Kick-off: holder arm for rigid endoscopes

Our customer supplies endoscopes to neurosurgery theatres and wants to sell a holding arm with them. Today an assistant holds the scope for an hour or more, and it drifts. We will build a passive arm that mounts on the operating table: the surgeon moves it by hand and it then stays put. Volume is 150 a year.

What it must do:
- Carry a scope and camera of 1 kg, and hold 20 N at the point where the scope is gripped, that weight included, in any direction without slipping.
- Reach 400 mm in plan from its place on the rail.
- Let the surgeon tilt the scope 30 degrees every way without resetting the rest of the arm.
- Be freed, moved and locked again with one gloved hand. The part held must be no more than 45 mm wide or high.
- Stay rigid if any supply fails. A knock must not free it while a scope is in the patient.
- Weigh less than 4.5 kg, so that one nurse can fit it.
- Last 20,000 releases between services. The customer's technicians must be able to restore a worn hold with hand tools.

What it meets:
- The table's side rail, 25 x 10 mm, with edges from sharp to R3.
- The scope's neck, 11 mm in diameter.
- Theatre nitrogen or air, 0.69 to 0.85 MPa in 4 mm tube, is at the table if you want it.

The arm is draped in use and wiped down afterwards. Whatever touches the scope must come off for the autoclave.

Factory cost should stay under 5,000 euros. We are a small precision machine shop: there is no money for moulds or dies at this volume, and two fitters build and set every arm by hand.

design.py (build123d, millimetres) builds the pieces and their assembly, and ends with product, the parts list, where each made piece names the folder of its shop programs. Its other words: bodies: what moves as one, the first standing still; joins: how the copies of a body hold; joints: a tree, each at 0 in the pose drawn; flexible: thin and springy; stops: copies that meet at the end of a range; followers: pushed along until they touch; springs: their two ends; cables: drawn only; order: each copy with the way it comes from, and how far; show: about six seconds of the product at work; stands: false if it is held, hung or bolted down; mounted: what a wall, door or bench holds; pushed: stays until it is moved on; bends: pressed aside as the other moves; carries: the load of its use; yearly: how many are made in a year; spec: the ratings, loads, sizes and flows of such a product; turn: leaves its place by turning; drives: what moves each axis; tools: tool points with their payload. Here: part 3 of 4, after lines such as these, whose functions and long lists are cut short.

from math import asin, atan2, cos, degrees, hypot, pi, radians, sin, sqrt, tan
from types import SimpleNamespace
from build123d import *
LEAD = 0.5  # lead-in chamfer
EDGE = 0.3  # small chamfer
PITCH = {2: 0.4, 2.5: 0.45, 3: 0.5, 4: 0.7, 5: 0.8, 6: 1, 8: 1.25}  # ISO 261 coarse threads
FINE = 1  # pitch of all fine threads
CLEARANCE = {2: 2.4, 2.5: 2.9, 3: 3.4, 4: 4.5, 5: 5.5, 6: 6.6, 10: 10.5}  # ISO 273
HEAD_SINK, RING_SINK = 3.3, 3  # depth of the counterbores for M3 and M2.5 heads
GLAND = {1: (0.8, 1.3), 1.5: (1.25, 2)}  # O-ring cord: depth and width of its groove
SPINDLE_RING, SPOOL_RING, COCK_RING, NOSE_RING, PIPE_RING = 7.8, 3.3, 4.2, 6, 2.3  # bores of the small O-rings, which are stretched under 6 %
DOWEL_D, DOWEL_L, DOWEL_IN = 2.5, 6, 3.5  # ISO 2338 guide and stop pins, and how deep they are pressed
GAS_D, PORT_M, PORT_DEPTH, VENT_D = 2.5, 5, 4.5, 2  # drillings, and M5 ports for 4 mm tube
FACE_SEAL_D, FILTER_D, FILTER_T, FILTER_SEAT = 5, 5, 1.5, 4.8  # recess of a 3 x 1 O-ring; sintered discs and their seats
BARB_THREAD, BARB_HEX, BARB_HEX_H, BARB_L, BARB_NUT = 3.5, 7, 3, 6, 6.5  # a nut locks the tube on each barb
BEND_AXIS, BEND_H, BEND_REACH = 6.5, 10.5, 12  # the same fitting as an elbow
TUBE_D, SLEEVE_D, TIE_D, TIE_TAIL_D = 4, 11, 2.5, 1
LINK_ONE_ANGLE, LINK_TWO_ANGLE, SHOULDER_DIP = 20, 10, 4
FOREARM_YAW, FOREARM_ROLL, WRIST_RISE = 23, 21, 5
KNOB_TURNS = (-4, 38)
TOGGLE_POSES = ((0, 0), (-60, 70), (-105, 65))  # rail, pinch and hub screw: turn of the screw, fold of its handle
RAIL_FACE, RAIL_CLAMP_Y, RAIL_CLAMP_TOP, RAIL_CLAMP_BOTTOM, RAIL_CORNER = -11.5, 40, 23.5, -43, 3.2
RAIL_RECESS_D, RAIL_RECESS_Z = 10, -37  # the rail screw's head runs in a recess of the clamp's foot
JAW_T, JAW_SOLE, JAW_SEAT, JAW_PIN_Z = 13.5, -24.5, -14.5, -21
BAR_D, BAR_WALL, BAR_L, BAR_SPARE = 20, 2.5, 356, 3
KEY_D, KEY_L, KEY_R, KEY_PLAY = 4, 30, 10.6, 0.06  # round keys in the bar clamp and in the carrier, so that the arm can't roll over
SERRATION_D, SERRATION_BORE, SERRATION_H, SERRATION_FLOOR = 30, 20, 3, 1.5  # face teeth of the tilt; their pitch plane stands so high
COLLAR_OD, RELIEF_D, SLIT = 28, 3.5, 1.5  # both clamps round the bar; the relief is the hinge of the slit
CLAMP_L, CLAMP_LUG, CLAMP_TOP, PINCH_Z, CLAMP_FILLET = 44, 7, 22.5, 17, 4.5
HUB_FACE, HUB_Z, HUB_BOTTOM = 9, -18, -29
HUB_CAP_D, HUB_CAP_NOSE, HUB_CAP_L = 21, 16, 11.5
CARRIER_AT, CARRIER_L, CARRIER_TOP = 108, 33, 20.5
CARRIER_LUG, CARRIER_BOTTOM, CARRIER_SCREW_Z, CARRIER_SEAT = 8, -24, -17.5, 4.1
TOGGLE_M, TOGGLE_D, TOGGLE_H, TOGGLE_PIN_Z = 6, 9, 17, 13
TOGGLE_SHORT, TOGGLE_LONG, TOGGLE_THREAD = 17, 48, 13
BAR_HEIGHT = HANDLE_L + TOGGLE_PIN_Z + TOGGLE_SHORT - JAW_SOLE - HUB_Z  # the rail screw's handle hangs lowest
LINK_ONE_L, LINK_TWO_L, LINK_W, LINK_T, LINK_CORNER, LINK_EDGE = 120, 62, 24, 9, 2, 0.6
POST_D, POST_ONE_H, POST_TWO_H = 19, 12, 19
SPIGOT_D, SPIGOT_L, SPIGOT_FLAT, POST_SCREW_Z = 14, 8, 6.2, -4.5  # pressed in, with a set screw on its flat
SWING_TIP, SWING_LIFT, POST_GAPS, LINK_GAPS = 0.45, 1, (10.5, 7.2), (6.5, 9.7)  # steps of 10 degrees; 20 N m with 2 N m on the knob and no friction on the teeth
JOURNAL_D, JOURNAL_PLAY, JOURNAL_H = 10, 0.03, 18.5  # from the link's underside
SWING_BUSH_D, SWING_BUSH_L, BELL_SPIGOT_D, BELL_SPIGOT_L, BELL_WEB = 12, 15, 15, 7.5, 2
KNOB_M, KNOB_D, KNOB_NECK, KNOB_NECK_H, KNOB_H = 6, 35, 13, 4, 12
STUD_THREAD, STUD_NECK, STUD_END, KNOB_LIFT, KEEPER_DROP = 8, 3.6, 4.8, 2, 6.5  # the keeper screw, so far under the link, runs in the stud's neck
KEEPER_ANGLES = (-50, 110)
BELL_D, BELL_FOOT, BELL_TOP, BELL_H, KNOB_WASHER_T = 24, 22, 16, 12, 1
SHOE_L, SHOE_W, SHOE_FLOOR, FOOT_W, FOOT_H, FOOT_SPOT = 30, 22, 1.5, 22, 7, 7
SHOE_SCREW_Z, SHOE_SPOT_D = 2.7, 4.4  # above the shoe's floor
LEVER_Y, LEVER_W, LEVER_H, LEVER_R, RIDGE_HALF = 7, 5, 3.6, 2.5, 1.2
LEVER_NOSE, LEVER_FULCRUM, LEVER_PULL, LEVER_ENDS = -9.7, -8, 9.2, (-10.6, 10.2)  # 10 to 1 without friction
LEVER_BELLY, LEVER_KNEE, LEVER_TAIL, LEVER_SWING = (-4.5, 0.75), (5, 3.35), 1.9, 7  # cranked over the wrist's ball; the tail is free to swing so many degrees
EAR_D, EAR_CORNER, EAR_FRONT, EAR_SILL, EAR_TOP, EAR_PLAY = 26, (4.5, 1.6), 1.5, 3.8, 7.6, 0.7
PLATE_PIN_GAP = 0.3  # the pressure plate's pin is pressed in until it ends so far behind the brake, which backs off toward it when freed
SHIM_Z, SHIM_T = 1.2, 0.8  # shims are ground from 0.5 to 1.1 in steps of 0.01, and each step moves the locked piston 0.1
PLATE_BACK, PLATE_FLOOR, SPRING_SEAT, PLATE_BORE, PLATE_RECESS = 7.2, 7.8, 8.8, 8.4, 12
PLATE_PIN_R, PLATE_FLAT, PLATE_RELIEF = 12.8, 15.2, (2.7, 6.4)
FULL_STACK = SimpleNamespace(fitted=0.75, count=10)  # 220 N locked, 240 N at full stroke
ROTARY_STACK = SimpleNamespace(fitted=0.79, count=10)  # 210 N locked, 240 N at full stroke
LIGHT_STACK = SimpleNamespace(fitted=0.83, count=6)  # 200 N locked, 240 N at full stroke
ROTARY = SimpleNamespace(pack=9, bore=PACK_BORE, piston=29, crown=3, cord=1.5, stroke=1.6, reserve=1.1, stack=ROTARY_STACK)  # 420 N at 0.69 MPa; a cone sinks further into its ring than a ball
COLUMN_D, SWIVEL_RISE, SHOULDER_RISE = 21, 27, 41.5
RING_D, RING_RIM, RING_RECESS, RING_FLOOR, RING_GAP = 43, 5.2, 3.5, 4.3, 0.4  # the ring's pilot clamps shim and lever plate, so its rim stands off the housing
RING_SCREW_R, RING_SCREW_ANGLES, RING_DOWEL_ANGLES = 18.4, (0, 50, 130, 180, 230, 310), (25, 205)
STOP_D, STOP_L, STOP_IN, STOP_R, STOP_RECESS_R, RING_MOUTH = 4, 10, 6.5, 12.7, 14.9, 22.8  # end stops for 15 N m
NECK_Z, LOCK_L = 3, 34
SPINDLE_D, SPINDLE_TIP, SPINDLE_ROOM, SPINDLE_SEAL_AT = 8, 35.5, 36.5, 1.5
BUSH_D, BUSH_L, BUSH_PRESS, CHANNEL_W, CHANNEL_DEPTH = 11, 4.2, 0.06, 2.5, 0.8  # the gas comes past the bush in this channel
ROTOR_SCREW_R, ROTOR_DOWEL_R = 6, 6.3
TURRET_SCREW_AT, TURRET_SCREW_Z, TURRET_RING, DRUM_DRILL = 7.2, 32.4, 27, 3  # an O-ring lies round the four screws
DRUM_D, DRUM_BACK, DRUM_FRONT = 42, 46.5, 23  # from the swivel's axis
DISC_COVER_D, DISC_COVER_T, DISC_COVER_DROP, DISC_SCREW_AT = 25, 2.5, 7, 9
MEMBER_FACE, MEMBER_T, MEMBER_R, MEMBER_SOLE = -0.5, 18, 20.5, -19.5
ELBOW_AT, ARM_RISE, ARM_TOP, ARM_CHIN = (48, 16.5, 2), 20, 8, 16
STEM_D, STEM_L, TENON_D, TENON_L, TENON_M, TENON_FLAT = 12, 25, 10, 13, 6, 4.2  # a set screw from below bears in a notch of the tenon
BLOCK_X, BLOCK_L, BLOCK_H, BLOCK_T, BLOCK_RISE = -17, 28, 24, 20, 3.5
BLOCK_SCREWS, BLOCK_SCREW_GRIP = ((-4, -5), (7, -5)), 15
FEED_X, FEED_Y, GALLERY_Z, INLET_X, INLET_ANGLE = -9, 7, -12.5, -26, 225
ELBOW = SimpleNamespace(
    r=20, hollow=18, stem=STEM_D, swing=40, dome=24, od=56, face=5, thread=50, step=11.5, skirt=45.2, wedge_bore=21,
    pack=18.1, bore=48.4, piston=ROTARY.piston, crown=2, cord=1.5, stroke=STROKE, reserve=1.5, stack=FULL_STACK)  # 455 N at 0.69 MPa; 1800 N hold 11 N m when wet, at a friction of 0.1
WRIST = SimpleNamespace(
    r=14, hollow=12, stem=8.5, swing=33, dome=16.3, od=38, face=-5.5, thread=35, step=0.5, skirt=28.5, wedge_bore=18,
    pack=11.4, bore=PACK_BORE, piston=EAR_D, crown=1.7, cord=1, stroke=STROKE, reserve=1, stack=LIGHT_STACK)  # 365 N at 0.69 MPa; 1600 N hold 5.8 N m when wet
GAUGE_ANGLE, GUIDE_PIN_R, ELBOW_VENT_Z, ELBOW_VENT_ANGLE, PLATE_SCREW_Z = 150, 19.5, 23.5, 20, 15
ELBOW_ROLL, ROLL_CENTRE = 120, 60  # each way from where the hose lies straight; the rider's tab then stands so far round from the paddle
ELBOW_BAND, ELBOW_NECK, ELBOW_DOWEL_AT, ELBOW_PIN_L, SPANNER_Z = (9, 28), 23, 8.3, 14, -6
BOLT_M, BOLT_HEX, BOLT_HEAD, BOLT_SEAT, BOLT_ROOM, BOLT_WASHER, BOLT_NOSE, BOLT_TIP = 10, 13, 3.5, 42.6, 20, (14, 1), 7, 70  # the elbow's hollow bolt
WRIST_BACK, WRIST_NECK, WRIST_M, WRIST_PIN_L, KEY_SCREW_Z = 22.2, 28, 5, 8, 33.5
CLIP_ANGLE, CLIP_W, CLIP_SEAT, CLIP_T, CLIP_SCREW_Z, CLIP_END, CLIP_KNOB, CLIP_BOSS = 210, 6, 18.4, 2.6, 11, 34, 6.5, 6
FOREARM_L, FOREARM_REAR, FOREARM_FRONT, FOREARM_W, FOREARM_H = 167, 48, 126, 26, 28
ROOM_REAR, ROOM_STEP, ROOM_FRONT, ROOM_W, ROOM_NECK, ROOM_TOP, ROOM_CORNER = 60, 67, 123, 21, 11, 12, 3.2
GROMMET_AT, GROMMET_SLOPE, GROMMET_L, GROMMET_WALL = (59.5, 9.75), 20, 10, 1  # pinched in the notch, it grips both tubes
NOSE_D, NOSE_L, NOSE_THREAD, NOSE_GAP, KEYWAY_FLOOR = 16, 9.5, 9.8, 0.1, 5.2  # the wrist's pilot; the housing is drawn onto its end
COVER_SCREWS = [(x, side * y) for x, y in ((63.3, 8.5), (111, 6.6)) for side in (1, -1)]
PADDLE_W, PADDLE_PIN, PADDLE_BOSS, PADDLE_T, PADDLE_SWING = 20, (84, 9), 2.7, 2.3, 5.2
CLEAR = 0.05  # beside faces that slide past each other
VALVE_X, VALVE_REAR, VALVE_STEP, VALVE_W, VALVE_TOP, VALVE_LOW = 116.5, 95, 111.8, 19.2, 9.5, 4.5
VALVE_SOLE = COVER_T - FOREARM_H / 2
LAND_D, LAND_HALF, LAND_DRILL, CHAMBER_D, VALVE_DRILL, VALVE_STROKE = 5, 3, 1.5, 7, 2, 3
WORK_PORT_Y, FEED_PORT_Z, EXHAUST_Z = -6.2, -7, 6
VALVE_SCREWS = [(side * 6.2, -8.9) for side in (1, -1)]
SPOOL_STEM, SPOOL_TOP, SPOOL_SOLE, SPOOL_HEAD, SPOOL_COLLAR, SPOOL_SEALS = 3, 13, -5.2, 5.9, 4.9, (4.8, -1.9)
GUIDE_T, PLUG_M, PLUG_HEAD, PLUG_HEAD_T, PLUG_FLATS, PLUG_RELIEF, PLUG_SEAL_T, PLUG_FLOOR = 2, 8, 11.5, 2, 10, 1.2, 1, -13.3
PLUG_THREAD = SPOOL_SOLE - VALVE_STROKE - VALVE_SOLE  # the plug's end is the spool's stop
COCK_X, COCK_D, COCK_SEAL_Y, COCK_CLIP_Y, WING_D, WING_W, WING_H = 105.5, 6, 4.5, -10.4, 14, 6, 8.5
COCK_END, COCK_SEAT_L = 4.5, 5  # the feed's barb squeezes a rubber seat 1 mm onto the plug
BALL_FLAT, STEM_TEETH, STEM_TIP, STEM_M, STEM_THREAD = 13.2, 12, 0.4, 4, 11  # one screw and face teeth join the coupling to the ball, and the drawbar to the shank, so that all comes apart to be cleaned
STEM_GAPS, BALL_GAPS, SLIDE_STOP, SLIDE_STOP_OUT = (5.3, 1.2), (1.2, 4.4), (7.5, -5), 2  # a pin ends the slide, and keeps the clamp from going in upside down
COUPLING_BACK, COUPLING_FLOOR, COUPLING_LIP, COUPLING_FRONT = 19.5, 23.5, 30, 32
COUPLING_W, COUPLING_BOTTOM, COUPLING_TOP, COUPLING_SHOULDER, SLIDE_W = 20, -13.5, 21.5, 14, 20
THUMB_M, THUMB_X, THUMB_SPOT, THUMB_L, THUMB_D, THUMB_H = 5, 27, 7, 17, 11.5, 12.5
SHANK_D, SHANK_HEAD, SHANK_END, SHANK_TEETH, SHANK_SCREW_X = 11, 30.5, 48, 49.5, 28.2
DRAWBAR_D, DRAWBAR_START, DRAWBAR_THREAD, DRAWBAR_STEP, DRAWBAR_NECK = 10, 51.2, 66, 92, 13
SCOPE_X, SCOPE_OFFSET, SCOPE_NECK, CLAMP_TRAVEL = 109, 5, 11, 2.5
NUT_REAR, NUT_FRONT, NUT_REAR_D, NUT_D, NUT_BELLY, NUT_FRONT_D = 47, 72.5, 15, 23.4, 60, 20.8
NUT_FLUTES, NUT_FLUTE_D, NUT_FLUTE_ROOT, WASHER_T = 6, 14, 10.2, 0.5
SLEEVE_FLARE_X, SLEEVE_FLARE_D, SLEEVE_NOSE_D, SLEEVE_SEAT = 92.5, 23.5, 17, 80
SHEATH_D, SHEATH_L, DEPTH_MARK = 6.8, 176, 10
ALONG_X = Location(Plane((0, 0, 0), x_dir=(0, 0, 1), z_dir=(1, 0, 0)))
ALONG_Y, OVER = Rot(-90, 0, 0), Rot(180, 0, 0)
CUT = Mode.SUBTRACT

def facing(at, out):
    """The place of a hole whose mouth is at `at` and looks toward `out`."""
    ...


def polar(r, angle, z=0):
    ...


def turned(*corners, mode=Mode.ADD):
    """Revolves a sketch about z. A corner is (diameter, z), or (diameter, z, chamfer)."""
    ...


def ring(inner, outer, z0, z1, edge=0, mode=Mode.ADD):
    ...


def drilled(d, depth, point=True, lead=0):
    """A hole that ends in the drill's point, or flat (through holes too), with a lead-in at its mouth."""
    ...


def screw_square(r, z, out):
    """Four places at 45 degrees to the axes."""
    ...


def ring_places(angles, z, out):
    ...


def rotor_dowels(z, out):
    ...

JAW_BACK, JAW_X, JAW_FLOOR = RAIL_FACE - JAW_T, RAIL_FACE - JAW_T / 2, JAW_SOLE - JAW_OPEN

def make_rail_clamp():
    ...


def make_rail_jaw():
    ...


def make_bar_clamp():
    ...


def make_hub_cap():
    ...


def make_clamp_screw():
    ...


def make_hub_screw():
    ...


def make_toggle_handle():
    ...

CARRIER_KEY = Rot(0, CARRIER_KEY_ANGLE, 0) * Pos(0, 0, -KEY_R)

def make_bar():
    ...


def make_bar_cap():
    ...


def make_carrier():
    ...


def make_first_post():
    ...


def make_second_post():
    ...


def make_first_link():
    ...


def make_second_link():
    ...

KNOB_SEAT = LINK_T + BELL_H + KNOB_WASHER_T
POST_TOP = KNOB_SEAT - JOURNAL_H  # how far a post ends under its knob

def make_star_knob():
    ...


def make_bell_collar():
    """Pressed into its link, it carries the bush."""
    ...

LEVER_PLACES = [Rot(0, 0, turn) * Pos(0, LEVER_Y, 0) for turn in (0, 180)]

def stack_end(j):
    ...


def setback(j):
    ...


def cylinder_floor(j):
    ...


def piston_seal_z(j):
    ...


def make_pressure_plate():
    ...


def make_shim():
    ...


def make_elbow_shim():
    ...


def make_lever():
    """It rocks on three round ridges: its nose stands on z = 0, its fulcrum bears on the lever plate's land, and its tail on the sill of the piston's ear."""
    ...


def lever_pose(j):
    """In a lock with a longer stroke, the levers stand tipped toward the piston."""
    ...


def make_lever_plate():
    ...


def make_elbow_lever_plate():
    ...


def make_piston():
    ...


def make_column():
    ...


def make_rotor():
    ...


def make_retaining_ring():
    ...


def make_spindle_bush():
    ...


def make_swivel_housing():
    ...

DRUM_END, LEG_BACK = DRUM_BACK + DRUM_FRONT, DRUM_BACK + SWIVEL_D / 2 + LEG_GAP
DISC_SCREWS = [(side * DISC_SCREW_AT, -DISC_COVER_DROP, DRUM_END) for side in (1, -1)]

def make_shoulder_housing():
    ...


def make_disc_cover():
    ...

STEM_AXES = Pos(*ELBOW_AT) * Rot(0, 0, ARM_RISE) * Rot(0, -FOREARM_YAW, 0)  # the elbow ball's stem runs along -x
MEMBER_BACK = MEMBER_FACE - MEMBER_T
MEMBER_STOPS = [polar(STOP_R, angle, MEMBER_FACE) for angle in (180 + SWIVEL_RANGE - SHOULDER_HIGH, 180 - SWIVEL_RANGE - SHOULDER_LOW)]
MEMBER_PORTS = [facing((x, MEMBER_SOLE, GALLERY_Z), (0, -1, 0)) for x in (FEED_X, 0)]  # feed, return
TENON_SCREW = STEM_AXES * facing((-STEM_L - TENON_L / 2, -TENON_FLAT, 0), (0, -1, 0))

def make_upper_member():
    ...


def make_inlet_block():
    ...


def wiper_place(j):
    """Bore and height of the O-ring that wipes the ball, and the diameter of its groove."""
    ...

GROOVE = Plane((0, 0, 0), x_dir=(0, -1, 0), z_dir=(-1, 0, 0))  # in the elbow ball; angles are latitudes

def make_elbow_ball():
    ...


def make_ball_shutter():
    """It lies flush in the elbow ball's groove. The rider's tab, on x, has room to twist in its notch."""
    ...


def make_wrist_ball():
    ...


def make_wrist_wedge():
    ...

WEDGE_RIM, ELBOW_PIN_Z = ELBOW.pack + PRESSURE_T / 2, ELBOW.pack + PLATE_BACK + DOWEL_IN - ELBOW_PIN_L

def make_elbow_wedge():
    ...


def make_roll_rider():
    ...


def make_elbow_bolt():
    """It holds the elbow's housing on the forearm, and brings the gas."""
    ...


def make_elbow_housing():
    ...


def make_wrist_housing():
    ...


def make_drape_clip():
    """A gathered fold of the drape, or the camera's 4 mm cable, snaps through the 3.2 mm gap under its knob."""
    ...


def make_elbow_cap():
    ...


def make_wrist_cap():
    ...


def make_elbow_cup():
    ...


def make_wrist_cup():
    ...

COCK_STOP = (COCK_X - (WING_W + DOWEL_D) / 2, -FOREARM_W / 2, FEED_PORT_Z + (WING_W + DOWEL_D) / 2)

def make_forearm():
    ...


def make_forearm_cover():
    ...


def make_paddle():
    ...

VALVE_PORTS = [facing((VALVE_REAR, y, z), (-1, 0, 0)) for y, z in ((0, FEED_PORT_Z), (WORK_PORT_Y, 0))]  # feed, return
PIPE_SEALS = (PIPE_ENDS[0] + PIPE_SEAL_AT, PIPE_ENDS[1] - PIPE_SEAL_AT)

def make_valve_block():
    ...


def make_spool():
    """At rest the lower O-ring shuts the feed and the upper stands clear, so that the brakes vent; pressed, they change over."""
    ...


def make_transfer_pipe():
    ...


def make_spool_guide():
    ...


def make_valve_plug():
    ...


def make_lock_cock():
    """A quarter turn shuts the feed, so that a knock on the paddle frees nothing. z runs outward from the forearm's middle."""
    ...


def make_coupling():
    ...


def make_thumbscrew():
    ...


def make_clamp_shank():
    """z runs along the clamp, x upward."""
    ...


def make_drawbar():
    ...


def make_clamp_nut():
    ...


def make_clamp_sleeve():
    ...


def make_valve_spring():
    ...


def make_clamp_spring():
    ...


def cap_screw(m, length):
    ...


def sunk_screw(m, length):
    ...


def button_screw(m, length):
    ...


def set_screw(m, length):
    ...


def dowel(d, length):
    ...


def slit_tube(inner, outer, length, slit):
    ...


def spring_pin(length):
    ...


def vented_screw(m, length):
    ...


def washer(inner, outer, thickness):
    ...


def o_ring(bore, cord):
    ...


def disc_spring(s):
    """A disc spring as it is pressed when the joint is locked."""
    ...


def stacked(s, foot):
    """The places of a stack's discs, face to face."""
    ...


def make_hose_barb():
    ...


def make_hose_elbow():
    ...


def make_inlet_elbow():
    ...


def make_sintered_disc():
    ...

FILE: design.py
def make_hose_grommet():
    """A soft sleeve, as it lies stretched over both tubes."""
    with BuildPart() as grommet:
        with BuildSketch(Plane.YZ):
            SlotCenterToCenter(TUBE_D, TUBE_D + 2 * GROMMET_WALL)
            SlotCenterToCenter(TUBE_D, TUBE_D, mode=CUT)
        extrude(amount=GROMMET_L / 2, both=True)
    return grommet.part


def make_cock_seat():
    """A length of rubber tube, as it lies squeezed between the feed's barb and the cock's plug."""
    with BuildPart() as seat:
        ring(VALVE_DRILL, TUBE_D, 0, COCK_SEAT_L)
        with Locations(Pos(0, 0, COCK_X - VALVE_REAR - BARB_THREAD) * Rot(90, 0, 0)):
            Cylinder(COCK_D / 2 - 0.3, COCK_D, mode=CUT)
    return seat.part


def make_e_clip():
    with BuildPart() as clip:
        with BuildSketch():
            Circle(4.5)
            Circle(2, mode=CUT)
            Polygon((0, -1.6), (2, -1.6), (4.5, -2.6), (4.5, 2.6), (2, 1.6), (0, 1.6), align=None, mode=CUT)
        extrude(amount=0.7)
    return clip.part


def make_scope():
    """The working sheath of a ventriculoscope; z = 0 where the clamp grips its neck."""
    with BuildPart() as scope:
        turned((0, -SHEATH_L), (2.5, -SHEATH_L), (SHEATH_D, 5 - SHEATH_L), (SHEATH_D, -17.5), (14, -17.5, 0.8), (14, -14.5, 0.8), (SCOPE_NECK, -14.5), (SCOPE_NECK, 10),
               (16, 10, 0.8), (16, 18), (24, 22.5), (24, 34, 0.6), (20.5, 34), (20.5, 35), (22, 35), (22, 46), (14, 49), (14, 53), (21, 53, 0.8), (21, 57, 1.2), (0, 57))
        for z in range(2 * DEPTH_MARK - SHEATH_L, -25, DEPTH_MARK):
            ring(SHEATH_D - 0.4, SHEATH_D + 1, z - 0.4, z + 0.4, mode=CUT)
        for angle, z, d, reach in ((-88, 30, 12, 17), (180, 38, 4.5, 21), (195, 32, 5, 16), (-15, 34.5, 6, 16), (180, 15, 4, 16)):  # side port, stopcock stems, latch
            with Locations(facing((0, 0, z), polar(1, angle))):
                turned((0, 0), (d, 0), (d, reach, 0.7), (0, reach))
        with Locations(facing(polar(17, -88, 30), polar(1, -88))):
            drilled(9, 7)
        with Locations((0, 0, 57)):
            drilled(9, 20)
            drilled(5.6, SHEATH_L + 45)
    return scope.part


# Where the links lie
BAR_AXES = Pos(polar(LINK_TWO_L, LINK_TWO_ANGLE + 180) + polar(LINK_ONE_L, LINK_ONE_ANGLE + 180, BAR_HEIGHT))
CLAMP_AXES = BAR_AXES * Pos(0, -CARRIER_AT, 0)
BAR_START = CLAMP_AXES * Pos(0, -CLAMP_L / 2 - BAR_SPARE, 0) * ALONG_Y
RAIL_AXES = CLAMP_AXES * Pos(-COLLAR_OD / 2 - 2 * SERRATION_H, 0, HUB_Z)
FIRST_POST = BAR_AXES * Pos(0, 0, CARRIER_TOP)
FIRST_LINK = FIRST_POST * Pos(0, 0, POST_ONE_H) * Rot(0, 0, LINK_ONE_ANGLE)
SECOND_POST = FIRST_LINK * Pos(LINK_ONE_L, 0, LINK_T)
SECOND_LINK = SECOND_POST * Pos(0, 0, POST_TWO_H) * Rot(0, 0, LINK_TWO_ANGLE - LINK_ONE_ANGLE)
COLUMN = SECOND_LINK * Pos(LINK_TWO_L, 0, LINK_T + SHOE_FLOOR)
SWIVEL_ROTOR = COLUMN * Pos(0, 0, SWIVEL_RISE - SHOE_FLOOR)
SWIVEL = SWIVEL_ROTOR * Rot(0, 0, -LINK_TWO_ANGLE)
SHOULDER = SWIVEL * Pos(0, DRUM_BACK, SHOULDER_RISE) * Rot(90, 0, 0)
MEMBER = SHOULDER * Rot(0, 0, -SHOULDER_DIP)
STEM = MEMBER * STEM_AXES
FOREARM = Pos(STEM.position) * Rot(0, 0, -FOREARM_YAW) * Rot(90 - FOREARM_ROLL, 0, 0)
ELBOW_AXES = FOREARM * ALONG_X
WRIST_AXES = FOREARM * Pos(FOREARM_L, 0, 0) * ALONG_X * OVER
TOOL = Pos(WRIST_AXES.position) * Rot(0, 0, -FOREARM_YAW) * Rot(0, -WRIST_RISE, 0)
JAW = TOOL * ALONG_X
SCOPE = TOOL * Pos(SCOPE_X, -SCOPE_OFFSET, 0)

LINKS, LOCKS, ROTORS = (FIRST_LINK, SECOND_LINK), (SWIVEL, SHOULDER), (SWIVEL_ROTOR, MEMBER)
RINGS = (SWIVEL * Rot(0, 0, 180), SHOULDER)
BRAKES = {"swivel": ROTARY, "shoulder": ROTARY, "elbow": ELBOW, "wrist": WRIST}
PACKS = [axes * Pos(0, 0, j.pack) for axes, j in zip((*RINGS, ELBOW_AXES, WRIST_AXES), BRAKES.values())]
BALL_AXES = STEM * Rot(0, -90, 0)
GROOVE_FLANK = (ELBOW_AXES.inverse() * BALL_AXES * Pos(1, 0, 0)).position
RIDER_ANGLE = 90 + round(degrees(atan2(GROOVE_FLANK.Y, GROOVE_FLANK.X)))  # in the groove under the ball
RIDER = ELBOW_AXES * Rot(0, 0, RIDER_ANGLE)
TAB_LATITUDE = round(degrees(asin((BALL_AXES.inverse() * RIDER * Pos(1, 0, 0)).position.Z)))
SHUTTER = BALL_AXES * Location(GROOVE) * Rot(0, 0, TAB_LATITUDE)
POSTS = (FIRST_POST, SECOND_POST)
KNOBS = [link * Pos(0, 0, KNOB_SEAT) * Rot(0, 0, turn) for link, turn in zip(LINKS, KNOB_TURNS)]
KEEPERS = [base * facing(polar(STUD_NECK / 2 + 6.25, angle, height - KEEPER_DROP), polar(1, angle)) for base, height, angle in zip(POSTS, (POST_ONE_H, POST_TWO_H), KEEPER_ANGLES)]
KEYS = (CLAMP_AXES * Pos(0, 0, -KEY_R), BAR_AXES * CARRIER_KEY)
TOGGLES = [place * Rot(0, 0, turn) for place, (turn, _) in zip((
    RAIL_AXES * Pos(JAW_X, 0, JAW_SOLE - TOGGLE_SHORT) * OVER,
    CLAMP_AXES * Pos(CLAMP_LUG, 0, PINCH_Z) * ALONG_X,
    CLAMP_AXES * Pos(HUB_FACE + HUB_CAP_L, 0, HUB_Z) * ALONG_X), TOGGLE_POSES)]

HANDLES = [screw * Pos(0, 0, TOGGLE_PIN_Z) * Rot(0, fold, 0) for screw, (_, fold) in zip(TOGGLES, TOGGLE_POSES)]
SUNK_IN = Pos(0, 0, -DOWEL_IN)
ROTOR_DOWELS = [rotor * place * SUNK_IN for rotor in ROTORS for place in rotor_dowels(NECK_Z, 1)]
RING_DOWELS = [lock * place * SUNK_IN for lock in LOCKS for place in ring_places(RING_DOWEL_ANGLES, RING_RIM, -1)]
INLET = MEMBER * Location(Plane((INLET_X, FEED_Y, MEMBER_FACE - BLOCK_T), x_dir=polar(1, INLET_ANGLE), z_dir=(0, 0, -1)))
BARBS = [FOREARM * port for port in VALVE_PORTS]
BENDS = [MEMBER * Location(Plane(port.position, x_dir=(0, 0, 1), z_dir=(0, -1, 0))) for port in MEMBER_PORTS]
SPOOL = FOREARM * Pos(VALVE_X, 0, 0)
COCK = FOREARM * Pos(COCK_X, 0, FEED_PORT_Z) * Rot(90, 0, 0)
GROMMET = FOREARM * Pos(GROMMET_AT[0], 0, GROMMET_AT[1]) * Rot(0, GROMMET_SLOPE, 0)
CLIP = WRIST_AXES * Rot(0, 0, CLIP_ANGLE) * Pos(CLIP_SEAT, 0, 0)
SEAL_SINK = GLAND[1][0] / 2  # a face seal lies in the middle of its recess
FACE_SEALS = [*[rotor * Pos(0, 0, NECK_Z + SEAL_SINK) for rotor in ROTORS], SHOULDER * Pos(0, 0, DRUM_END - SEAL_SINK),
              FOREARM * Pos(ROOM_FRONT - SEAL_SINK, 0, 0) * ALONG_X]
NOSE_SEAL = FOREARM * Pos(FOREARM_FRONT + NOSE_L - SEAL_SINK, 0, 0) * ALONG_X

if __name__ == "__main__":
    assembly = Compound(children=[
        RAIL_AXES * make_rail_clamp(),  # Rail clamp-1
        RAIL_AXES * make_rail_jaw(),  # Rail jaw-1
        RAIL_AXES * facing((JAW_BACK + CLEAR, 0, JAW_PIN_Z), (-1, 0, 0)) * SUNK_IN * dowel(DOWEL_D, 8),  # Jaw pin-1
        *[place * make_clamp_screw() for place in TOGGLES[:2]],  # Clamp screw
        TOGGLES[2] * make_hub_screw(),  # Hub screw-1
        *[place * make_toggle_handle() for place in HANDLES],  # Toggle handle
        *[place * ALONG_Y * Pos(0, 0, -4) * spring_pin(8) for place in HANDLES],  # Handle pin
        CLAMP_AXES * make_bar_clamp(),  # Bar clamp-1
        CLAMP_AXES * Pos(HUB_FACE, 0, HUB_Z) * ALONG_X * make_hub_cap(),  # Hub cap-1
        *[place * Pos(0, -KEY_L / 2, 0) * ALONG_Y * dowel(KEY_D, KEY_L) for place in KEYS],  # Bar key
        BAR_START * make_bar(),  # Bar-1
        *[BAR_START * end * make_bar_cap() for end in (OVER, Pos(0, 0, BAR_L))],  # Bar cap
        BAR_AXES * make_carrier(),  # Carrier-1
        BAR_AXES * Pos(CARRIER_SEAT, 0, CARRIER_SCREW_Z) * ALONG_X * cap_screw(5, 12),  # Carrier screw-1
        FIRST_POST * make_first_post(),  # First post-1
        FIRST_LINK * make_first_link(),  # First link-1
        SECOND_POST * make_second_post(),  # Second post-1
        SECOND_LINK * make_second_link(),  # Second link-1
        *[base * facing((0, SPIGOT_FLAT + 5, POST_SCREW_Z), (0, 1, 0)) * set_screw(4, 5) for base in POSTS],  # Post screw
        *[link * Pos(0, 0, LINK_T - BELL_SPIGOT_L + EDGE) * slit_tube(JOURNAL_D, SWING_BUSH_D, SWING_BUSH_L, 0.2) for link in LINKS],  # Swing bush
        *[link * Pos(0, 0, LINK_T) * make_bell_collar() for link in LINKS],  # Bell collar
        *[link * Pos(0, 0, LINK_T + BELL_H) * washer(CLEARANCE[KNOB_M], BELL_TOP, KNOB_WASHER_T) for link in LINKS],  # Knob washer
        *[place * make_star_knob() for place in KNOBS],  # Star knob
        *[place * set_screw(3, 6) for place in KEEPERS],  # Keeper screw
        COLUMN * make_column(),  # Column-1
        COLUMN * Pos(FOOT_SPOT + 8, 0, SHOE_SCREW_Z) * ALONG_X * set_screw(4, 8),  # Shoe screw-1
        *[COLUMN * place * cap_screw(3, 30) for place in screw_square(ROTOR_SCREW_R, HEAD_SINK, -1)],  # Column screw
        *[place * spring_pin(DOWEL_L) for place in ROTOR_DOWELS],  # Rotor dowel
        *[MEMBER * Pos(place) * Pos(0, 0, -STOP_IN) * dowel(STOP_D, STOP_L) for place in MEMBER_STOPS],  # Stop pin
        *[place * spring_pin(DOWEL_L) for place in RING_DOWELS],  # Ring dowel
        *[rotor * make_rotor() for rotor in ROTORS],  # Rotor
        *[place * make_retaining_ring() for place in RINGS],  # Retaining ring
        *[lock * place * cap_screw(2.5, 6) for lock in LOCKS for place in ring_places(RING_SCREW_ANGLES, RING_SINK, -1)],  # Ring screw
        *[lock * Pos(0, 0, LOCK_L - BUSH_L) * make_spindle_bush() for lock in LOCKS],  # Spindle bush
        *[pack * make_pressure_plate() for pack in PACKS],  # Pressure plate
        *[pack * place * lever_pose(j) * make_lever() for pack, j in zip(PACKS, BRAKES.values()) for place in LEVER_PLACES],  # Lever
        *[pack * make_lever_plate() for pack in (*PACKS[:2], PACKS[3])],  # Lever plate
        *[pack * Pos(0, PLATE_PIN_R, PLATE_PIN_GAP) * spring_pin(DOWEL_L) for pack in PACKS[:3]],  # Plate pin
        *[pack * Pos(0, 0, SHIM_Z) * make_shim() for pack in (*PACKS[:2], PACKS[3])],  # Shim
        *[pack * make_piston() for pack in PACKS[:2]],  # Piston
        *[place * disc_spring(ROTARY_STACK) for pack in PACKS[:2] for place in stacked(ROTARY_STACK, pack * Pos(0, 0, SPRING_SEAT))],  # Disc spring
        *[pack * Pos(0, 0, piston_seal_z(j)) * o_ring(j.piston - 3, j.cord) for pack, j in zip(PACKS, (ROTARY, ROTARY, ELBOW))],  # Piston seal
        *[pack * Pos(0, 0, stack_end(ROTARY) + SPINDLE_SEAL_AT) * o_ring(SPINDLE_RING, 1) for pack in PACKS[:2]],  # Spindle seal
        *[place * o_ring(FACE_SEAL_D - 2, 1) for place in FACE_SEALS],  # Face seal
        SWIVEL * make_swivel_housing(),  # Swivel housing-1
        *[SWIVEL * place * cap_screw(2.5, 8) for place in screw_square(TURRET_SCREW_AT * sqrt(2), TURRET_SCREW_Z, -1)],  # Turret screw
        SWIVEL * Pos(0, 0, LOCK_L - GLAND[1.5][0] / 2) * o_ring(TURRET_RING, 1.5),  # Turret seal-1
        SHOULDER * make_shoulder_housing(),  # Shoulder housing-1
        SHOULDER * Pos(0, -DISC_COVER_DROP, DRUM_END) * make_disc_cover(),  # Disc cover-1
        *[SHOULDER * Pos(x, y, z + DISC_COVER_T - 0.1) * sunk_screw(2, 6) for x, y, z in DISC_SCREWS],  # Disc screw
        MEMBER * make_upper_member(),  # Upper member-1
        *[MEMBER * place * cap_screw(3, 25) for place in screw_square(ROTOR_SCREW_R, MEMBER_BACK + HEAD_SINK, -1)],  # Member screw
        MEMBER * make_inlet_block(),  # Inlet block-1
        *[MEMBER * facing((BLOCK_X - BLOCK_SCREW_GRIP, y, z), (-1, 0, 0)) * cap_screw(3, 20) for y, z in BLOCK_SCREWS],  # Block screw
        MEMBER * Pos(BLOCK_X - GLAND[1][0] - FILTER_T, FEED_Y, GALLERY_Z) * ALONG_X * make_sintered_disc(),  # Filter-1
        MEMBER * Pos(BLOCK_X - SEAL_SINK, FEED_Y, GALLERY_Z) * ALONG_X * o_ring(FILTER_D, 1),  # Inlet seal-1
        INLET * make_inlet_elbow(),  # Inlet elbow-1
        *[place * make_hose_barb() for place in BARBS],  # Hose barb
        *[place * make_hose_elbow() for place in BENDS],  # Hose elbow
        MEMBER * TENON_SCREW * Pos(0, 0, 12) * set_screw(TENON_M, 12),  # Tenon screw-1
        BALL_AXES * make_elbow_ball(),  # Elbow ball-1
        ELBOW_AXES * make_elbow_cap(),  # Elbow cap-1
        ELBOW_AXES * Pos(0, 0, wiper_place(ELBOW)[1]) * o_ring(wiper_place(ELBOW)[0], 1),  # Elbow wiper-1
        ELBOW_AXES * make_elbow_wedge(),  # Elbow wedge-1
        RIDER * make_roll_rider(),  # Roll rider-1
        SHUTTER * make_ball_shutter(),  # Ball shutter-1
        PACKS[2] * Pos(0, 0, SHIM_Z) * make_elbow_shim(),  # Elbow shim-1
        PACKS[2] * make_elbow_lever_plate(),  # Elbow lever plate-1
        PACKS[2] * make_elbow_cup(),  # Elbow cup-1
        *[place * disc_spring(FULL_STACK) for place in stacked(FULL_STACK, PACKS[2] * Pos(0, 0, SPRING_SEAT))],  # Elbow disc spring
        ELBOW_AXES * Pos(GUIDE_PIN_R, 0, ELBOW_PIN_Z) * dowel(DOWEL_D, ELBOW_PIN_L),  # Guide pin-1
        ELBOW_AXES * make_elbow_bolt(),  # Elbow bolt-1
        ELBOW_AXES * Pos(0, 0, BOLT_SEAT - BOLT_WASHER[1]) * washer(BOLT_M, *BOLT_WASHER),  # Bolt seal-1
        ELBOW_AXES * make_elbow_housing(),  # Elbow housing-1
        *[FOREARM * facing((FOREARM_REAR, side * ELBOW_DOWEL_AT, 0), (-1, 0, 0)) * SUNK_IN * spring_pin(DOWEL_L) for side in (1, -1)],  # Elbow dowel
        FOREARM * make_forearm(),  # Forearm-1
        FOREARM * Pos(0, 0, -FOREARM_H / 2) * make_forearm_cover(),  # Forearm cover-1
        *[FOREARM * Pos(x, y, -FOREARM_H / 2) * OVER * button_screw(2.5, 6) for x, y in COVER_SCREWS],  # Cover screw
        GROMMET * make_hose_grommet(),  # Hose grommet-1
        FOREARM * make_paddle(),  # Paddle-1
        FOREARM * Pos(PADDLE_PIN[0], -12, PADDLE_PIN[1]) * ALONG_Y * dowel(DOWEL_D, 24),  # Paddle pin-1
        FOREARM * make_valve_block(),  # Valve block-1
        *[FOREARM * Pos(FOREARM_FRONT - 0.05, y, z) * ALONG_X * sunk_screw(2.5, 8) for y, z in VALVE_SCREWS],  # Valve screw
        ELBOW_AXES * make_transfer_pipe(),  # Transfer pipe-1
        *[ELBOW_AXES * Pos(0, 0, z) * o_ring(PIPE_RING, 1) for z in PIPE_SEALS],  # Pipe seal
        SPOOL * make_spool(),  # Spool-1
        *[SPOOL * Pos(0, 0, z) * o_ring(SPOOL_RING, 1) for z in SPOOL_SEALS],  # Spool seal
        SPOOL * make_spool_guide(),  # Spool guide-1
        SPOOL * Pos(0, 0, PLUG_FLOOR) * make_valve_spring(),  # Valve spring-1
        SPOOL * make_valve_plug(),  # Valve plug-1
        SPOOL * Pos(0, 0, VALVE_SOLE - PLUG_SEAL_T) * washer(PLUG_M, PLUG_HEAD, PLUG_SEAL_T),  # Plug seal-1
        SPOOL * Pos(0, VALVE_W / 2, 0) * ALONG_Y * set_screw(3, 3),  # Gallery plug-1
        SPOOL * Pos(0, VALVE_W / 2 - FILTER_T, EXHAUST_Z) * ALONG_Y * make_sintered_disc(),  # Silencer-1
        COCK * make_lock_cock(),  # Lock cock-1
        COCK * Pos(0, 0, COCK_SEAL_Y) * o_ring(COCK_RING, 1),  # Cock seal-1
        FOREARM * Pos(VALVE_REAR + BARB_THREAD, 0, FEED_PORT_Z) * ALONG_X * make_cock_seat(),  # Cock seat-1
        FOREARM * facing(Vector(COCK_STOP) - Vector(0, 1, 0), (0, -1, 0)) * SUNK_IN * dowel(DOWEL_D, DOWEL_L),  # Cock pin-1
        COCK * Pos(0, 0, -COCK_CLIP_Y - 0.72) * Rot(0, 0, 90) * make_e_clip(),  # Cock clip-1
        WRIST_AXES * make_wrist_housing(),  # Wrist housing-1
        NOSE_SEAL * o_ring(NOSE_RING, 1),  # Nose seal-1
        WRIST_AXES * facing((WRIST_NECK / 2 - 0.45, 0, KEY_SCREW_Z), (1, 0, 0)) * sunk_screw(3, 8),  # Key screw-1
        WRIST_AXES * Pos(0, 0, cylinder_floor(WRIST) + 0.1) * OVER * vented_screw(WRIST_M, 12),  # Wrist screw-1
        PACKS[3] * make_wrist_cup(),  # Wrist cup-1
        PACKS[3] * Pos(0, 0, piston_seal_z(WRIST)) * o_ring(WRIST.piston - 2, WRIST.cord),  # Wrist seal-1
        *[place * disc_spring(LIGHT_STACK) for place in stacked(LIGHT_STACK, PACKS[3] * Pos(0, 0, SPRING_SEAT))],  # Wrist disc spring
        WRIST_AXES * facing((PLATE_FLAT + 3, 0, PLATE_SCREW_Z), (1, 0, 0)) * set_screw(3, 3),  # Plate screw-1
        PACKS[3] * Pos(0, PLATE_PIN_R, -1.7) * spring_pin(WRIST_PIN_L),  # Wrist pin-1
        WRIST_AXES * make_wrist_wedge(),  # Wrist wedge-1
        WRIST_AXES * make_wrist_cap(),  # Wrist cap-1
        WRIST_AXES * Pos(0, 0, wiper_place(WRIST)[1]) * o_ring(wiper_place(WRIST)[0], 1),  # Wrist wiper-1
        CLIP * make_drape_clip(),  # Drape clip-1
        CLIP * facing((CLIP_BOSS - 0.1, 0, CLIP_SCREW_Z), (1, 0, 0)) * sunk_screw(2, 8),  # Clip screw-1
        JAW * make_wrist_ball(),  # Wrist ball-1
        TOOL * make_coupling(),  # Coupling-1
        JAW * Pos(0, 0, COUPLING_FLOOR - 0.2) * sunk_screw(STEM_M, 20),  # Coupling screw-1
        TOOL * facing((COUPLING_FLOOR + SLIDE_STOP_OUT - DOWEL_L, *SLIDE_STOP), (1, 0, 0)) * dowel(DOWEL_D, DOWEL_L),  # Slide stop-1
        TOOL * Pos(THUMB_X, 0, THUMB_SPOT + THUMB_L) * make_thumbscrew(),  # Thumbscrew-1
        JAW * make_clamp_shank(),  # Clamp shank-1
        JAW * make_drawbar(),  # Drawbar-1
        JAW * Pos(0, 0, SHANK_SCREW_X) * OVER * cap_screw(STEM_M, 30),  # Shank screw-1
        JAW * make_clamp_nut(),  # Clamp nut-1
        JAW * Pos(0, 0, NUT_FRONT) * washer(DRAWBAR_D + 0.4, NUT_FRONT_D - 0.8, WASHER_T),  # Nut washer-1
        JAW * make_clamp_sleeve(),  # Clamp sleeve-1
        JAW * Pos(0, 0, SLEEVE_SEAT) * make_clamp_spring(),  # Clamp spring-1
        SCOPE * make_scope(),  # Scope-1
    ])


# The product's sheet
def at(axes, x=0, y=0, z=0):
    return [round(v, 3) for v in (axes * Pos(x, y, z)).position]


def way(axes, x=0, y=0, z=0):
    return [round(v, 5) for v in ((axes * Pos(x, y, z)).position - axes.position).normalized()]


def step(axes, x=0, y=0, z=0):
    return [round(v, 3) for v in (axes * Pos(x, y, z)).position - axes.position]


def ring_area(outer, inner):
    return pi / 4 * (outer**2 - inner**2)


def copies(name, *numbers):
    return [f"{name}-{n}" for n in numbers]


def one(*names):
    return [f"{name}-1" for name in names]


def thread(male, d, start, end, pitch=None):
    """A planned thread between two points, or two heights on z."""
    start, end = [list(p) if isinstance(p, tuple) else [0, 0, p] for p in (start, end)]
    return {"male": male, "d": d, "pitch": pitch or PITCH[d], "from": start, "to": end}


def made(name, material, finish, *threads, **more):
    return {name: {"folder": name.lower().replace(" ", "_"), "material": material, "finish": finish, **({"threads": list(threads)} if threads else {}), **more}}


def bought(name, what, **more):
    return {name: {"bought": what, **more}}


def seal(name, bore, cord):
    return bought(name, f"ORING {bore:g}x{cord:g}", material="rubber FKM", finish="black rubber")


def joint(name, kind, on, moves, axes, axis, span=None, **more):
    return {"name": name, "type": kind, "on": on, "moves": moves, "at": at(axes), "axis": way(axes, *axis), **({"range": span} if span else {}), **more}


def put(names, axes=Location(), toward=None, travel=30):
    return {"put": names if isinstance(names, list) else [names], **({"from": way(axes, *toward), "travel": travel} if toward else {})}


def group(name, *steps):
    return {"group": name, "steps": list(steps)}


X, Y, Z, NX, NY, NZ = (1, 0, 0), (0, 1, 0), (0, 0, 1), (-1, 0, 0), (0, -1, 0), (0, 0, -1)
STEEL, CLEAN_STEEL, SPRING_STEEL = "stainless steel 303", "stainless steel 316", "stainless spring steel 301"
HARD_STEEL = "stainless steel 420"  # always hardened and tempered
ALLOY, HARD_ALLOY, BRONZE, ACETAL = "aluminium 6061-T6", "aluminium 7075-T6", "phosphor bronze", "acetal (POM)"
SATIN, ANODISED, WHITE, PALE, BLACK, GREY = "stainless steel", "anodised aluminium", "white paint", "light grey paint", "black paint", "grey anodised aluminium"


PRESSED = {"paddle": PADDLE_SWING, "spool": VALVE_STROKE}
SWING_FREE = 360 * SWING_LIFT / PITCH[KNOB_M] + 90
ELBOW_TILT, ROLL_MIDDLE = ARM_RISE - SHOULDER_DIP, RIDER_ANGLE - ROLL_CENTRE
PISTONS = ["Piston-1", "Piston-2", "Elbow cup-1", "Wrist cup-1"]
LEVER_PLATES = ["Lever plate-1", "Lever plate-2", "Elbow lever plate-1", "Lever plate-3"]
SHIMS = ["Shim-1", "Shim-2", "Elbow shim-1", "Shim-3"]
PLATE_PINS = ["Plate pin-1", "Plate pin-2", "Plate pin-3", "Wrist pin-1"]


def discs(n):
    """The discs of the nth lock, from its piston to its lever plate."""
    if n == 3:
        return copies("Elbow disc spring", *range(FULL_STACK.count, 0, -1))
    if n == 4:
        return copies("Wrist disc spring", *range(LIGHT_STACK.count, 0, -1))
    return copies("Disc spring", *range(n * ROTARY_STACK.count, (n - 1) * ROTARY_STACK.count, -1))


def piston_seals(n):
    return ["Wrist seal-1"] if n == 4 else [f"Piston seal-{n}"] + [f"Spindle seal-{n}"] * (n < 3)


def piston_body(n):
    return [PISTONS[n - 1], *piston_seals(n), *discs(n)[: len(discs(n)) // 2]]


def pack_body(n):
    return [LEVER_PLATES[n - 1], PLATE_PINS[n - 1], SHIMS[n - 1], f"Pressure plate-{n}", *copies("Lever", 2 * n - 1, 2 * n), *discs(n)[len(discs(n)) // 2 :]]


def lever_step(name, place):
    """A lever is slid into its ear with its nose lifted, and laid down."""
    return {"put": [name], "turn": {"at": at(place, LEVER_PULL, 0, EAR_SILL + LEVER_R), "axis": way(place, *NY), "angle": LEVER_SWING},
            "path": [step(place, EAR_CORNER[0] - LEVER_ENDS[1] - 0.4), step(place, z=-10)]}


def pack_steps(n):
    """A pack is built on its piston, with the springs pressed together; the levers then hold it."""
    pack, sill = PACKS[n - 1], Pos(0, 0, setback(list(BRAKES.values())[n - 1]))
    return group(f"pack {n}", put(PISTONS[n - 1]), *[put(name, pack, Z, 10) for name in piston_seals(n)], *[put(disc, pack, NZ, 20) for disc in discs(n)], put(LEVER_PLATES[n - 1], pack, NZ, 10),
                 *[lever_step(name, pack * sill * place) for name, place in zip(copies("Lever", 2 * n - 1, 2 * n), LEVER_PLACES)], put(PLATE_PINS[n - 1], pack, NZ, 10))


def lock_steps(n, lock):
    """A rotary lock is loaded from its open end, and the ring draws the rotor onto the levers."""
    return [put(f"Spindle bush-{n}", lock, NZ), put(copies("Ring dowel", 2 * n - 1, 2 * n), lock, NZ, 10), put(f"@pack {n}", lock, NZ), put(f"Shim-{n}", lock, NZ, 15),
            put(f"Pressure plate-{n}", lock, NZ, 15), put(f"Rotor-{n}", lock, NZ, 40), put(f"Retaining ring-{n}", lock, NZ, 12),
            put(copies("Ring screw", *range(6 * n - 5, 6 * n + 1)), lock, NZ, 12), put(f"Face seal-{n}", lock, NZ, 10)]


def toggle_steps(n, screw):
    return group(f"toggle {n}", put(screw), put(f"Toggle handle-{n}", TOGGLES[n - 1], Z, 15), put(f"Handle pin-{n}", TOGGLES[n - 1], Y, 12))


def bell_steps(n):
    return [put(f"Bell collar-{n}", LINKS[n - 1], Z, 12), put(f"Swing bush-{n}", LINKS[n - 1], NZ, 20)]


def swing_steps(n, link):
    return [put(link, LINKS[n - 1], Z, 25), put(f"Knob washer-{n}", LINKS[n - 1], Z, 10), put(f"Star knob-{n}", LINKS[n - 1], Z, 40), put(f"Keeper screw-{n}", KEEPERS[n - 1], Z, 10)]


def swing(name, on, n, **first):
    """With its knob eased, a link is lifted off the teeth and turned."""
    return joint(f"{name} swing", "turn-slide", on, f"{name} link", LINKS[n - 1], Z, {"slide": [0, SWING_LIFT], "turn": [-180, 180]},
                 holds_by=one(f"{name.capitalize()} link", f"{name.capitalize()} post"), after={**first, f"{name} knob": SWING_FREE, f"{name} swing.slide": SWING_LIFT})


def spring(copy, axes, fixed, z0, moving, z1):
    return {"copy": copy, "from": [fixed, at(axes, z=z0)], "to": [moving, at(axes, z=z1)]}


def released(share):
    return {"paddle": share * PADDLE_SWING, **{f"{name} brake": share * j.stroke for name, j in BRAKES.items()}}


def route(body, axes, *points):
    return [[body, at(axes, *p[:3]), way(axes, *p[3:])] for p in points]


def sleeve_way(side=0):
    """The hose's arch stands well off the elbow: it is 113 long, and needs 92 at either roll stop, or 109 with the elbow bent right over too. The two tubes lie side by side in it."""
    return (route("upper member", SWIVEL * Pos(Vector(-1, 1, 1) * side * 1.5), (28.5, 28, 36.5, 0.2, -0.5, 1), (28.5, 16, 52, 0, -0.7, 0.7))
            + route("forearm", FOREARM * Pos(0, side * TUBE_D / 2, 0), (21, -8, 58, 1, 0, -0.2), (47.5, 0, 18.5, 1, 0, -1.2)))


def tube(n, side, hang, *bends):
    """From its elbow on the member, a tube hangs in a slack loop close to the column, clear of the second knob at every angle of swivel and shoulder."""
    inside = route("forearm", GROMMET, *[(x, side * TUBE_D / 2, 0, *X) for x in (-GROMMET_L / 2, GROMMET_L / 2 - 1)]) + route("forearm", FOREARM, *bends)
    return {"d": TUBE_D, "finish": "black rubber", "through": [*route("upper member", BENDS[n - 1], (BEND_REACH, 0, BEND_AXIS, *X)), *route("upper member", SWIVEL, *hang), *sleeve_way(side),
                                                               *inside, *route("forearm", BARBS[n - 1], (0, 0, BARB_HEX_H + BARB_L, *NZ))]}


product = {
    "name": "Endoscope holder arm",
    "yearly": 150,
    "pieces": {
        **made("Rail clamp", STEEL, SATIN, thread(False, TOGGLE_M, (JAW_X, 0, RAIL_RECESS_Z), (JAW_X, 0, JAW_FLOOR)), thread(False, TOGGLE_M, (SERRATION_FLOOR, 0, 0), (RAIL_FACE, 0, 0))),

        **made("Rail jaw", STEEL, SATIN),
        **made("Clamp screw", HARD_STEEL, SATIN, thread(True, TOGGLE_M, -TOGGLE_SHORT, -2)),
        **made("Hub screw", HARD_STEEL, SATIN, thread(True, TOGGLE_M, -TOGGLE_LONG, TOGGLE_THREAD - TOGGLE_LONG)),
        **made("Toggle handle", HARD_STEEL, SATIN),
        **made("Bar clamp", STEEL, SATIN, thread(False, TOGGLE_M, (-SLIT / 2, 0, PINCH_Z), (-CLAMP_LUG, 0, PINCH_Z))),
        **made("Hub cap", STEEL, SATIN),
        **made("Bar", "stainless steel 304", SATIN),
        **made("Bar cap", STEEL, SATIN),
        **made("Carrier", STEEL, SATIN),
        **made("First post", HARD_STEEL, SATIN, thread(False, KNOB_M, POST_ONE_H + JOURNAL_H, POST_ONE_H + JOURNAL_H - STUD_THREAD - 2.5)),
        **made("Second post", HARD_STEEL, SATIN, thread(False, KNOB_M, POST_TWO_H + JOURNAL_H, POST_TWO_H + JOURNAL_H - STUD_THREAD - 2.5)),
        **made("First link", STEEL, SATIN),
        **made("Second link", STEEL, SATIN),
        **made("Bell collar", STEEL, SATIN),
        **made("Star knob", STEEL, SATIN, thread(True, KNOB_M, -POST_TOP - STUD_THREAD, 2 - POST_TOP)),
        **made("Column", HARD_STEEL, SATIN),
        **made("Rotor", HARD_STEEL, SATIN),
        **made("Retaining ring", BRONZE, "nickel"),
        **made("Spindle bush", BRONZE, "bronze"),
        **made("Pressure plate", SPRING_STEEL, SATIN),
        **made("Shim", STEEL, SATIN),
        **made("Elbow shim", STEEL, SATIN),
        **made("Lever", HARD_STEEL, SATIN),
        **made("Lever plate", HARD_STEEL, SATIN),
        **made("Piston", HARD_ALLOY, GREY),
        **made("Swivel housing", ALLOY, ANODISED),
        **made("Shoulder housing", ALLOY, PALE),
        **made("Disc cover", ALLOY, PALE),
        **made("Upper member", HARD_ALLOY, ANODISED),
        **made("Inlet block", ALLOY, PALE),
        **made("Elbow ball", HARD_STEEL, "blackened steel"),
        **made("Elbow cap", ALLOY, BLACK, thread(True, ELBOW.thread, ELBOW.step - LEAD, ELBOW.face, FINE)),
        **made("Elbow wedge", BRONZE, "bronze"),
        **made("Elbow cup", HARD_ALLOY, GREY),
        **made("Elbow lever plate", HARD_STEEL, SATIN),
        **made("Roll rider", STEEL, SATIN),
        **made("Ball shutter", ACETAL, "black plastic"),
        **made("Elbow bolt", STEEL, SATIN, thread(True, BOLT_M, ROOM_REAR, FOREARM_REAR - 2, FINE)),
        **made("Elbow housing", ALLOY, ANODISED, thread(False, ELBOW.thread, ELBOW.face, ELBOW.step - 1.5 * FINE, FINE)),
        **made("Forearm", ALLOY, WHITE, thread(False, BOLT_M, (FOREARM_REAR, 0, 0), (ROOM_REAR, 0, 0), FINE)),
        **made("Forearm cover", "aluminium 5052-H32", WHITE),
        **made("Paddle", ACETAL, "orange plastic"),
        **made("Valve block", ALLOY, GREY, thread(False, PLUG_M, (VALVE_X, 0, VALVE_SOLE), (VALVE_X, 0, VALVE_SOLE + PLUG_THREAD + FINE), FINE)),
        **made("Transfer pipe", STEEL, SATIN),
        **made("Spool", STEEL, SATIN),
        **made("Spool guide", BRONZE, "bronze"),
        **made("Valve spring", "stainless steel 304", SATIN),
        **made("Valve plug", STEEL, SATIN, thread(True, PLUG_M, VALVE_SOLE + PLUG_THREAD, VALVE_SOLE - PLUG_SEAL_T + PLUG_RELIEF, FINE)),
        **made("Lock cock", STEEL, SATIN),
        **made("Wrist housing", ALLOY, PALE, thread(False, WRIST.thread, WRIST.face, WRIST.step - 1.5 * FINE, FINE)),
        **made("Wrist cup", HARD_ALLOY, GREY),
        **made("Wrist wedge", BRONZE, "bronze"),
        **made("Wrist cap", ALLOY, BLACK, thread(True, WRIST.thread, WRIST.step - LEAD, WRIST.face, FINE)),
        **made("Drape clip", ACETAL, "black plastic"),
        **made("Wrist ball", HARD_STEEL, "blackened steel"),
        **made("Coupling", CLEAN_STEEL, SATIN, thread(False, THUMB_M, (THUMB_X, 0, COUPLING_TOP), (THUMB_X, 0, SLIDE_W / 2))),
        **made("Thumbscrew", STEEL, SATIN, thread(True, THUMB_M, -THUMB_L, -2)),
        **made("Clamp shank", CLEAN_STEEL, SATIN),
        **made("Drawbar", CLEAN_STEEL, SATIN, thread(True, DRAWBAR_D, DRAWBAR_START, DRAWBAR_THREAD, FINE)),
        **made("Clamp nut", STEEL, SATIN, thread(False, DRAWBAR_D, SHANK_END + CLAMP_TRAVEL, DRAWBAR_THREAD - 2, FINE)),
        **made("Clamp sleeve", CLEAN_STEEL, SATIN),
        **made("Clamp spring", "stainless steel 304", SATIN),
        **{name: {"bought": what, "material": "stainless steel 304", "finish": SATIN} for name, what in {
            "Jaw pin": "ISO2338 2.5x8", "Cock pin": "ISO2338 2.5x6", "Guide pin": "ISO2338 2.5x14", "Slide stop": "ISO2338 2.5x6",
            "Paddle pin": "ISO2338 2.5x24", "Carrier screw": "ISO4762 M5x12", "Shank screw": "ISO4762 M4x30",
            "Column screw": "ISO4762 M3x30", "Member screw": "ISO4762 M3x25", "Block screw": "ISO4762 M3x20", "Ring screw": "ISO4762 M2.5x6",
            "Turret screw": "ISO4762 M2.5x8", "Keeper screw": "ISO4026 M3x6", "Shoe screw": "ISO4026 M4x8", "Gallery plug": "ISO4026 M3x3",
            "Post screw": "ISO4026 M4x5", "Tenon screw": "ISO4026 M6x12", "Plate screw": "ISO4026 M3x3",
            "Disc screw": "ISO10642 M2x6", "Valve screw": "ISO10642 M2.5x8", "Key screw": "ISO10642 M3x8", "Coupling screw": "ISO10642 M4x20",
            "Cover screw": "ISO7380 M2.5x6", "Cock clip": "DIN6799 4"}.items()},
        **{name: {"bought": f"slotted spring pin ISO 8752 2.5 x {length}, stainless", "material": SPRING_STEEL, "finish": SATIN}
           for name, length in (("Handle pin", 8), ("Rotor dowel", DOWEL_L), ("Ring dowel", DOWEL_L), ("Elbow dowel", DOWEL_L), ("Plate pin", DOWEL_L), ("Wrist pin", WRIST_PIN_L))},
        **bought("Wrist screw", "vented countersunk socket screw M5 x 12, stainless", material="stainless steel 304", finish=SATIN, threads=[thread(True, WRIST_M, -3.1, -12)]),
        **bought("Swing bush", "wrapped composite bush 10 x 12 x 15, bronze-backed", material=BRONZE, finish="bronze"),
        **bought("Clip screw", "ISO10642 M2x8", material="stainless steel 304", finish="blackened steel"),
        **bought("Bar key", "hardened dowel pin 4 m6 x 30, stainless, ISO 8734", material=HARD_STEEL, finish=SATIN),
        **bought("Stop pin", "hardened dowel pin 4 m6 x 10, stainless, ISO 8734", material=HARD_STEEL, finish=SATIN),
        **bought("Cock seat", "FKM tube 4 x 2, cut 5 long", material="rubber FKM", finish="black rubber"),
        **bought("Hose grommet", "silicone cable sleeve 6 x 8, 10 long", material="silicone", finish="black rubber"),
        **bought("Knob washer", "bronze thrust washer 6.6 x 16 x 1", material=BRONZE, finish="bronze"),
        **bought("Nut washer", "PTFE thrust washer 10.4 x 20 x 0.5", material="PTFE", finish="white plastic"),
        **{name: {"bought": "disc spring DIN 2093 C, 20 x 10.2 x 0.5, stainless, 240 N", "material": SPRING_STEEL, "finish": SATIN, "grams": 0.9, "flexible": True}
           for name in ("Disc spring", "Elbow disc spring", "Wrist disc spring")},
        **seal("Piston seal", ROTARY.piston - 3, 1.5), **seal("Spindle seal", SPINDLE_RING, 1), **seal("Face seal", FACE_SEAL_D - 2, 1), **seal("Turret seal", TURRET_RING, 1.5),
        **seal("Inlet seal", FILTER_D, 1), **seal("Spool seal", SPOOL_RING, 1), **seal("Cock seal", COCK_RING, 1), **seal("Nose seal", NOSE_RING, 1),
        **seal("Pipe seal", PIPE_RING, 1), **seal("Wrist seal", WRIST.piston - 2, 1),
        **seal("Elbow wiper", wiper_place(ELBOW)[0], 1), **seal("Wrist wiper", wiper_place(WRIST)[0], 1),
        **bought("Plug seal", "flat sealing ring DIN 7603 8 x 11.5 x 1, copper, for M8", material="copper", finish="copper"),
        **bought("Bolt seal", "flat sealing ring DIN 7603 10 x 14 x 1, copper, for M10", material="copper", finish="copper"),
        **bought("Filter", "sintered bronze filter disc 5 x 1.5, 40 um", material="sintered bronze", finish="bronze"),
        **bought("Silencer", "sintered bronze silencer disc 5 x 1.5", material="sintered bronze", finish="bronze"),
        **bought("Inlet elbow", "push-in elbow M5, 4 mm tube, swivelling, 10 bar", material="brass", finish="nickel", grams=6, threads=[thread(True, PORT_M, 0, -4)]),
        **{name: {"bought": f"{kind} M5 with locking nut, for 4 x 2.5 tube, with sealing washer, 10 bar", "material": "brass", "finish": "nickel", "threads": [thread(True, PORT_M, 0, -BARB_THREAD)]}
           for name, kind in (("Hose barb", "barb fitting"), ("Hose elbow", "swivelling barb elbow"))},
        **bought("Scope", "ventriculoscope working sheath, 6.8 mm", material=CLEAN_STEEL, finish=SATIN, prop=True),
    },
    "bodies": {
        "table": ["Rail clamp-1"], "rail jaw": one("Rail jaw", "Jaw pin"),
        "rail screw": one("Clamp screw", "Handle pin"), "rail handle": ["Toggle handle-1"],
        "pinch screw": ["Clamp screw-2", "Handle pin-2"], "pinch handle": ["Toggle handle-2"],
        "hub screw": ["Hub screw-1", "Handle pin-3"], "hub handle": ["Toggle handle-3"],
        "bar clamp": one("Bar clamp", "Hub cap", "Bar key"),
        "bar": one("Bar", "Carrier", "Carrier screw", "First post", "Keeper screw", "Post screw") + ["Bar key-2"] + copies("Bar cap", 1, 2),
        "first knob": ["Star knob-1"], "second knob": ["Star knob-2"],
        "first link": one("First link", "Second post", "Bell collar", "Swing bush", "Knob washer") + ["Post screw-2", "Keeper screw-2"],
        "second link": one("Second link", "Column", "Shoe screw", "Rotor", "Face seal") + ["Bell collar-2", "Swing bush-2", "Knob washer-2"]
        + copies("Column screw", 1, 2, 3, 4) + copies("Rotor dowel", 1, 2),
        "turret": one("Swivel housing", "Shoulder housing", "Disc cover", "Turret seal") + ["Face seal-3"] + copies("Turret screw", 1, 2, 3, 4) + copies("Ring screw", *range(1, 13))
        + copies("Ring dowel", 1, 2, 3, 4) + [c for name in ("Retaining ring", "Spindle bush", "Disc screw") for c in copies(name, 1, 2)] + pack_body(1) + pack_body(2),
        "swivel piston": piston_body(1), "shoulder piston": piston_body(2),
        "upper member": one("Upper member", "Inlet block", "Filter", "Inlet seal", "Inlet elbow", "Elbow ball", "Tenon screw") + ["Rotor-2", "Face seal-2"]
        + copies("Member screw", 1, 2, 3, 4) + copies("Block screw", 1, 2) + copies("Hose elbow", 1, 2) + copies("Rotor dowel", 3, 4) + copies("Stop pin", 1, 2),
        "forearm": one("Forearm", "Elbow housing", "Elbow cap", "Elbow wiper", "Elbow wedge", "Elbow bolt", "Bolt seal", "Guide pin", "Transfer pipe", "Forearm cover",
                       "Paddle pin", "Valve block", "Spool guide", "Valve spring", "Valve plug", "Plug seal", "Gallery plug", "Silencer", "Wrist housing", "Nose seal", "Key screw",
                       "Wrist screw", "Plate screw", "Wrist wedge", "Wrist cap", "Wrist wiper", "Drape clip", "Clip screw", "Cock seat", "Cock pin", "Hose grommet")
        + pack_body(3) + pack_body(4) + ["Face seal-4"] + [c for name in ("Hose barb", "Elbow dowel", "Pipe seal", "Valve screw") for c in copies(name, 1, 2)] + copies("Cover screw", 1, 2, 3, 4),
        "elbow cup": piston_body(3), "wrist cup": piston_body(4), "roll rider": ["Roll rider-1"], "ball shutter": ["Ball shutter-1"], "paddle": ["Paddle-1"],
        "spool": ["Spool-1"] + copies("Spool seal", 1, 2),
        "cock": one("Lock cock", "Cock clip", "Cock seal"),
        "coupling": one("Wrist ball", "Coupling", "Coupling screw", "Slide stop"), "thumbscrew": ["Thumbscrew-1"],
        "scope clamp": one("Clamp shank", "Drawbar", "Shank screw", "Clamp spring", "Scope"),
        "clamp nut": ["Clamp nut-1"], "clamp sleeve": one("Clamp sleeve", "Nut washer"),
    },
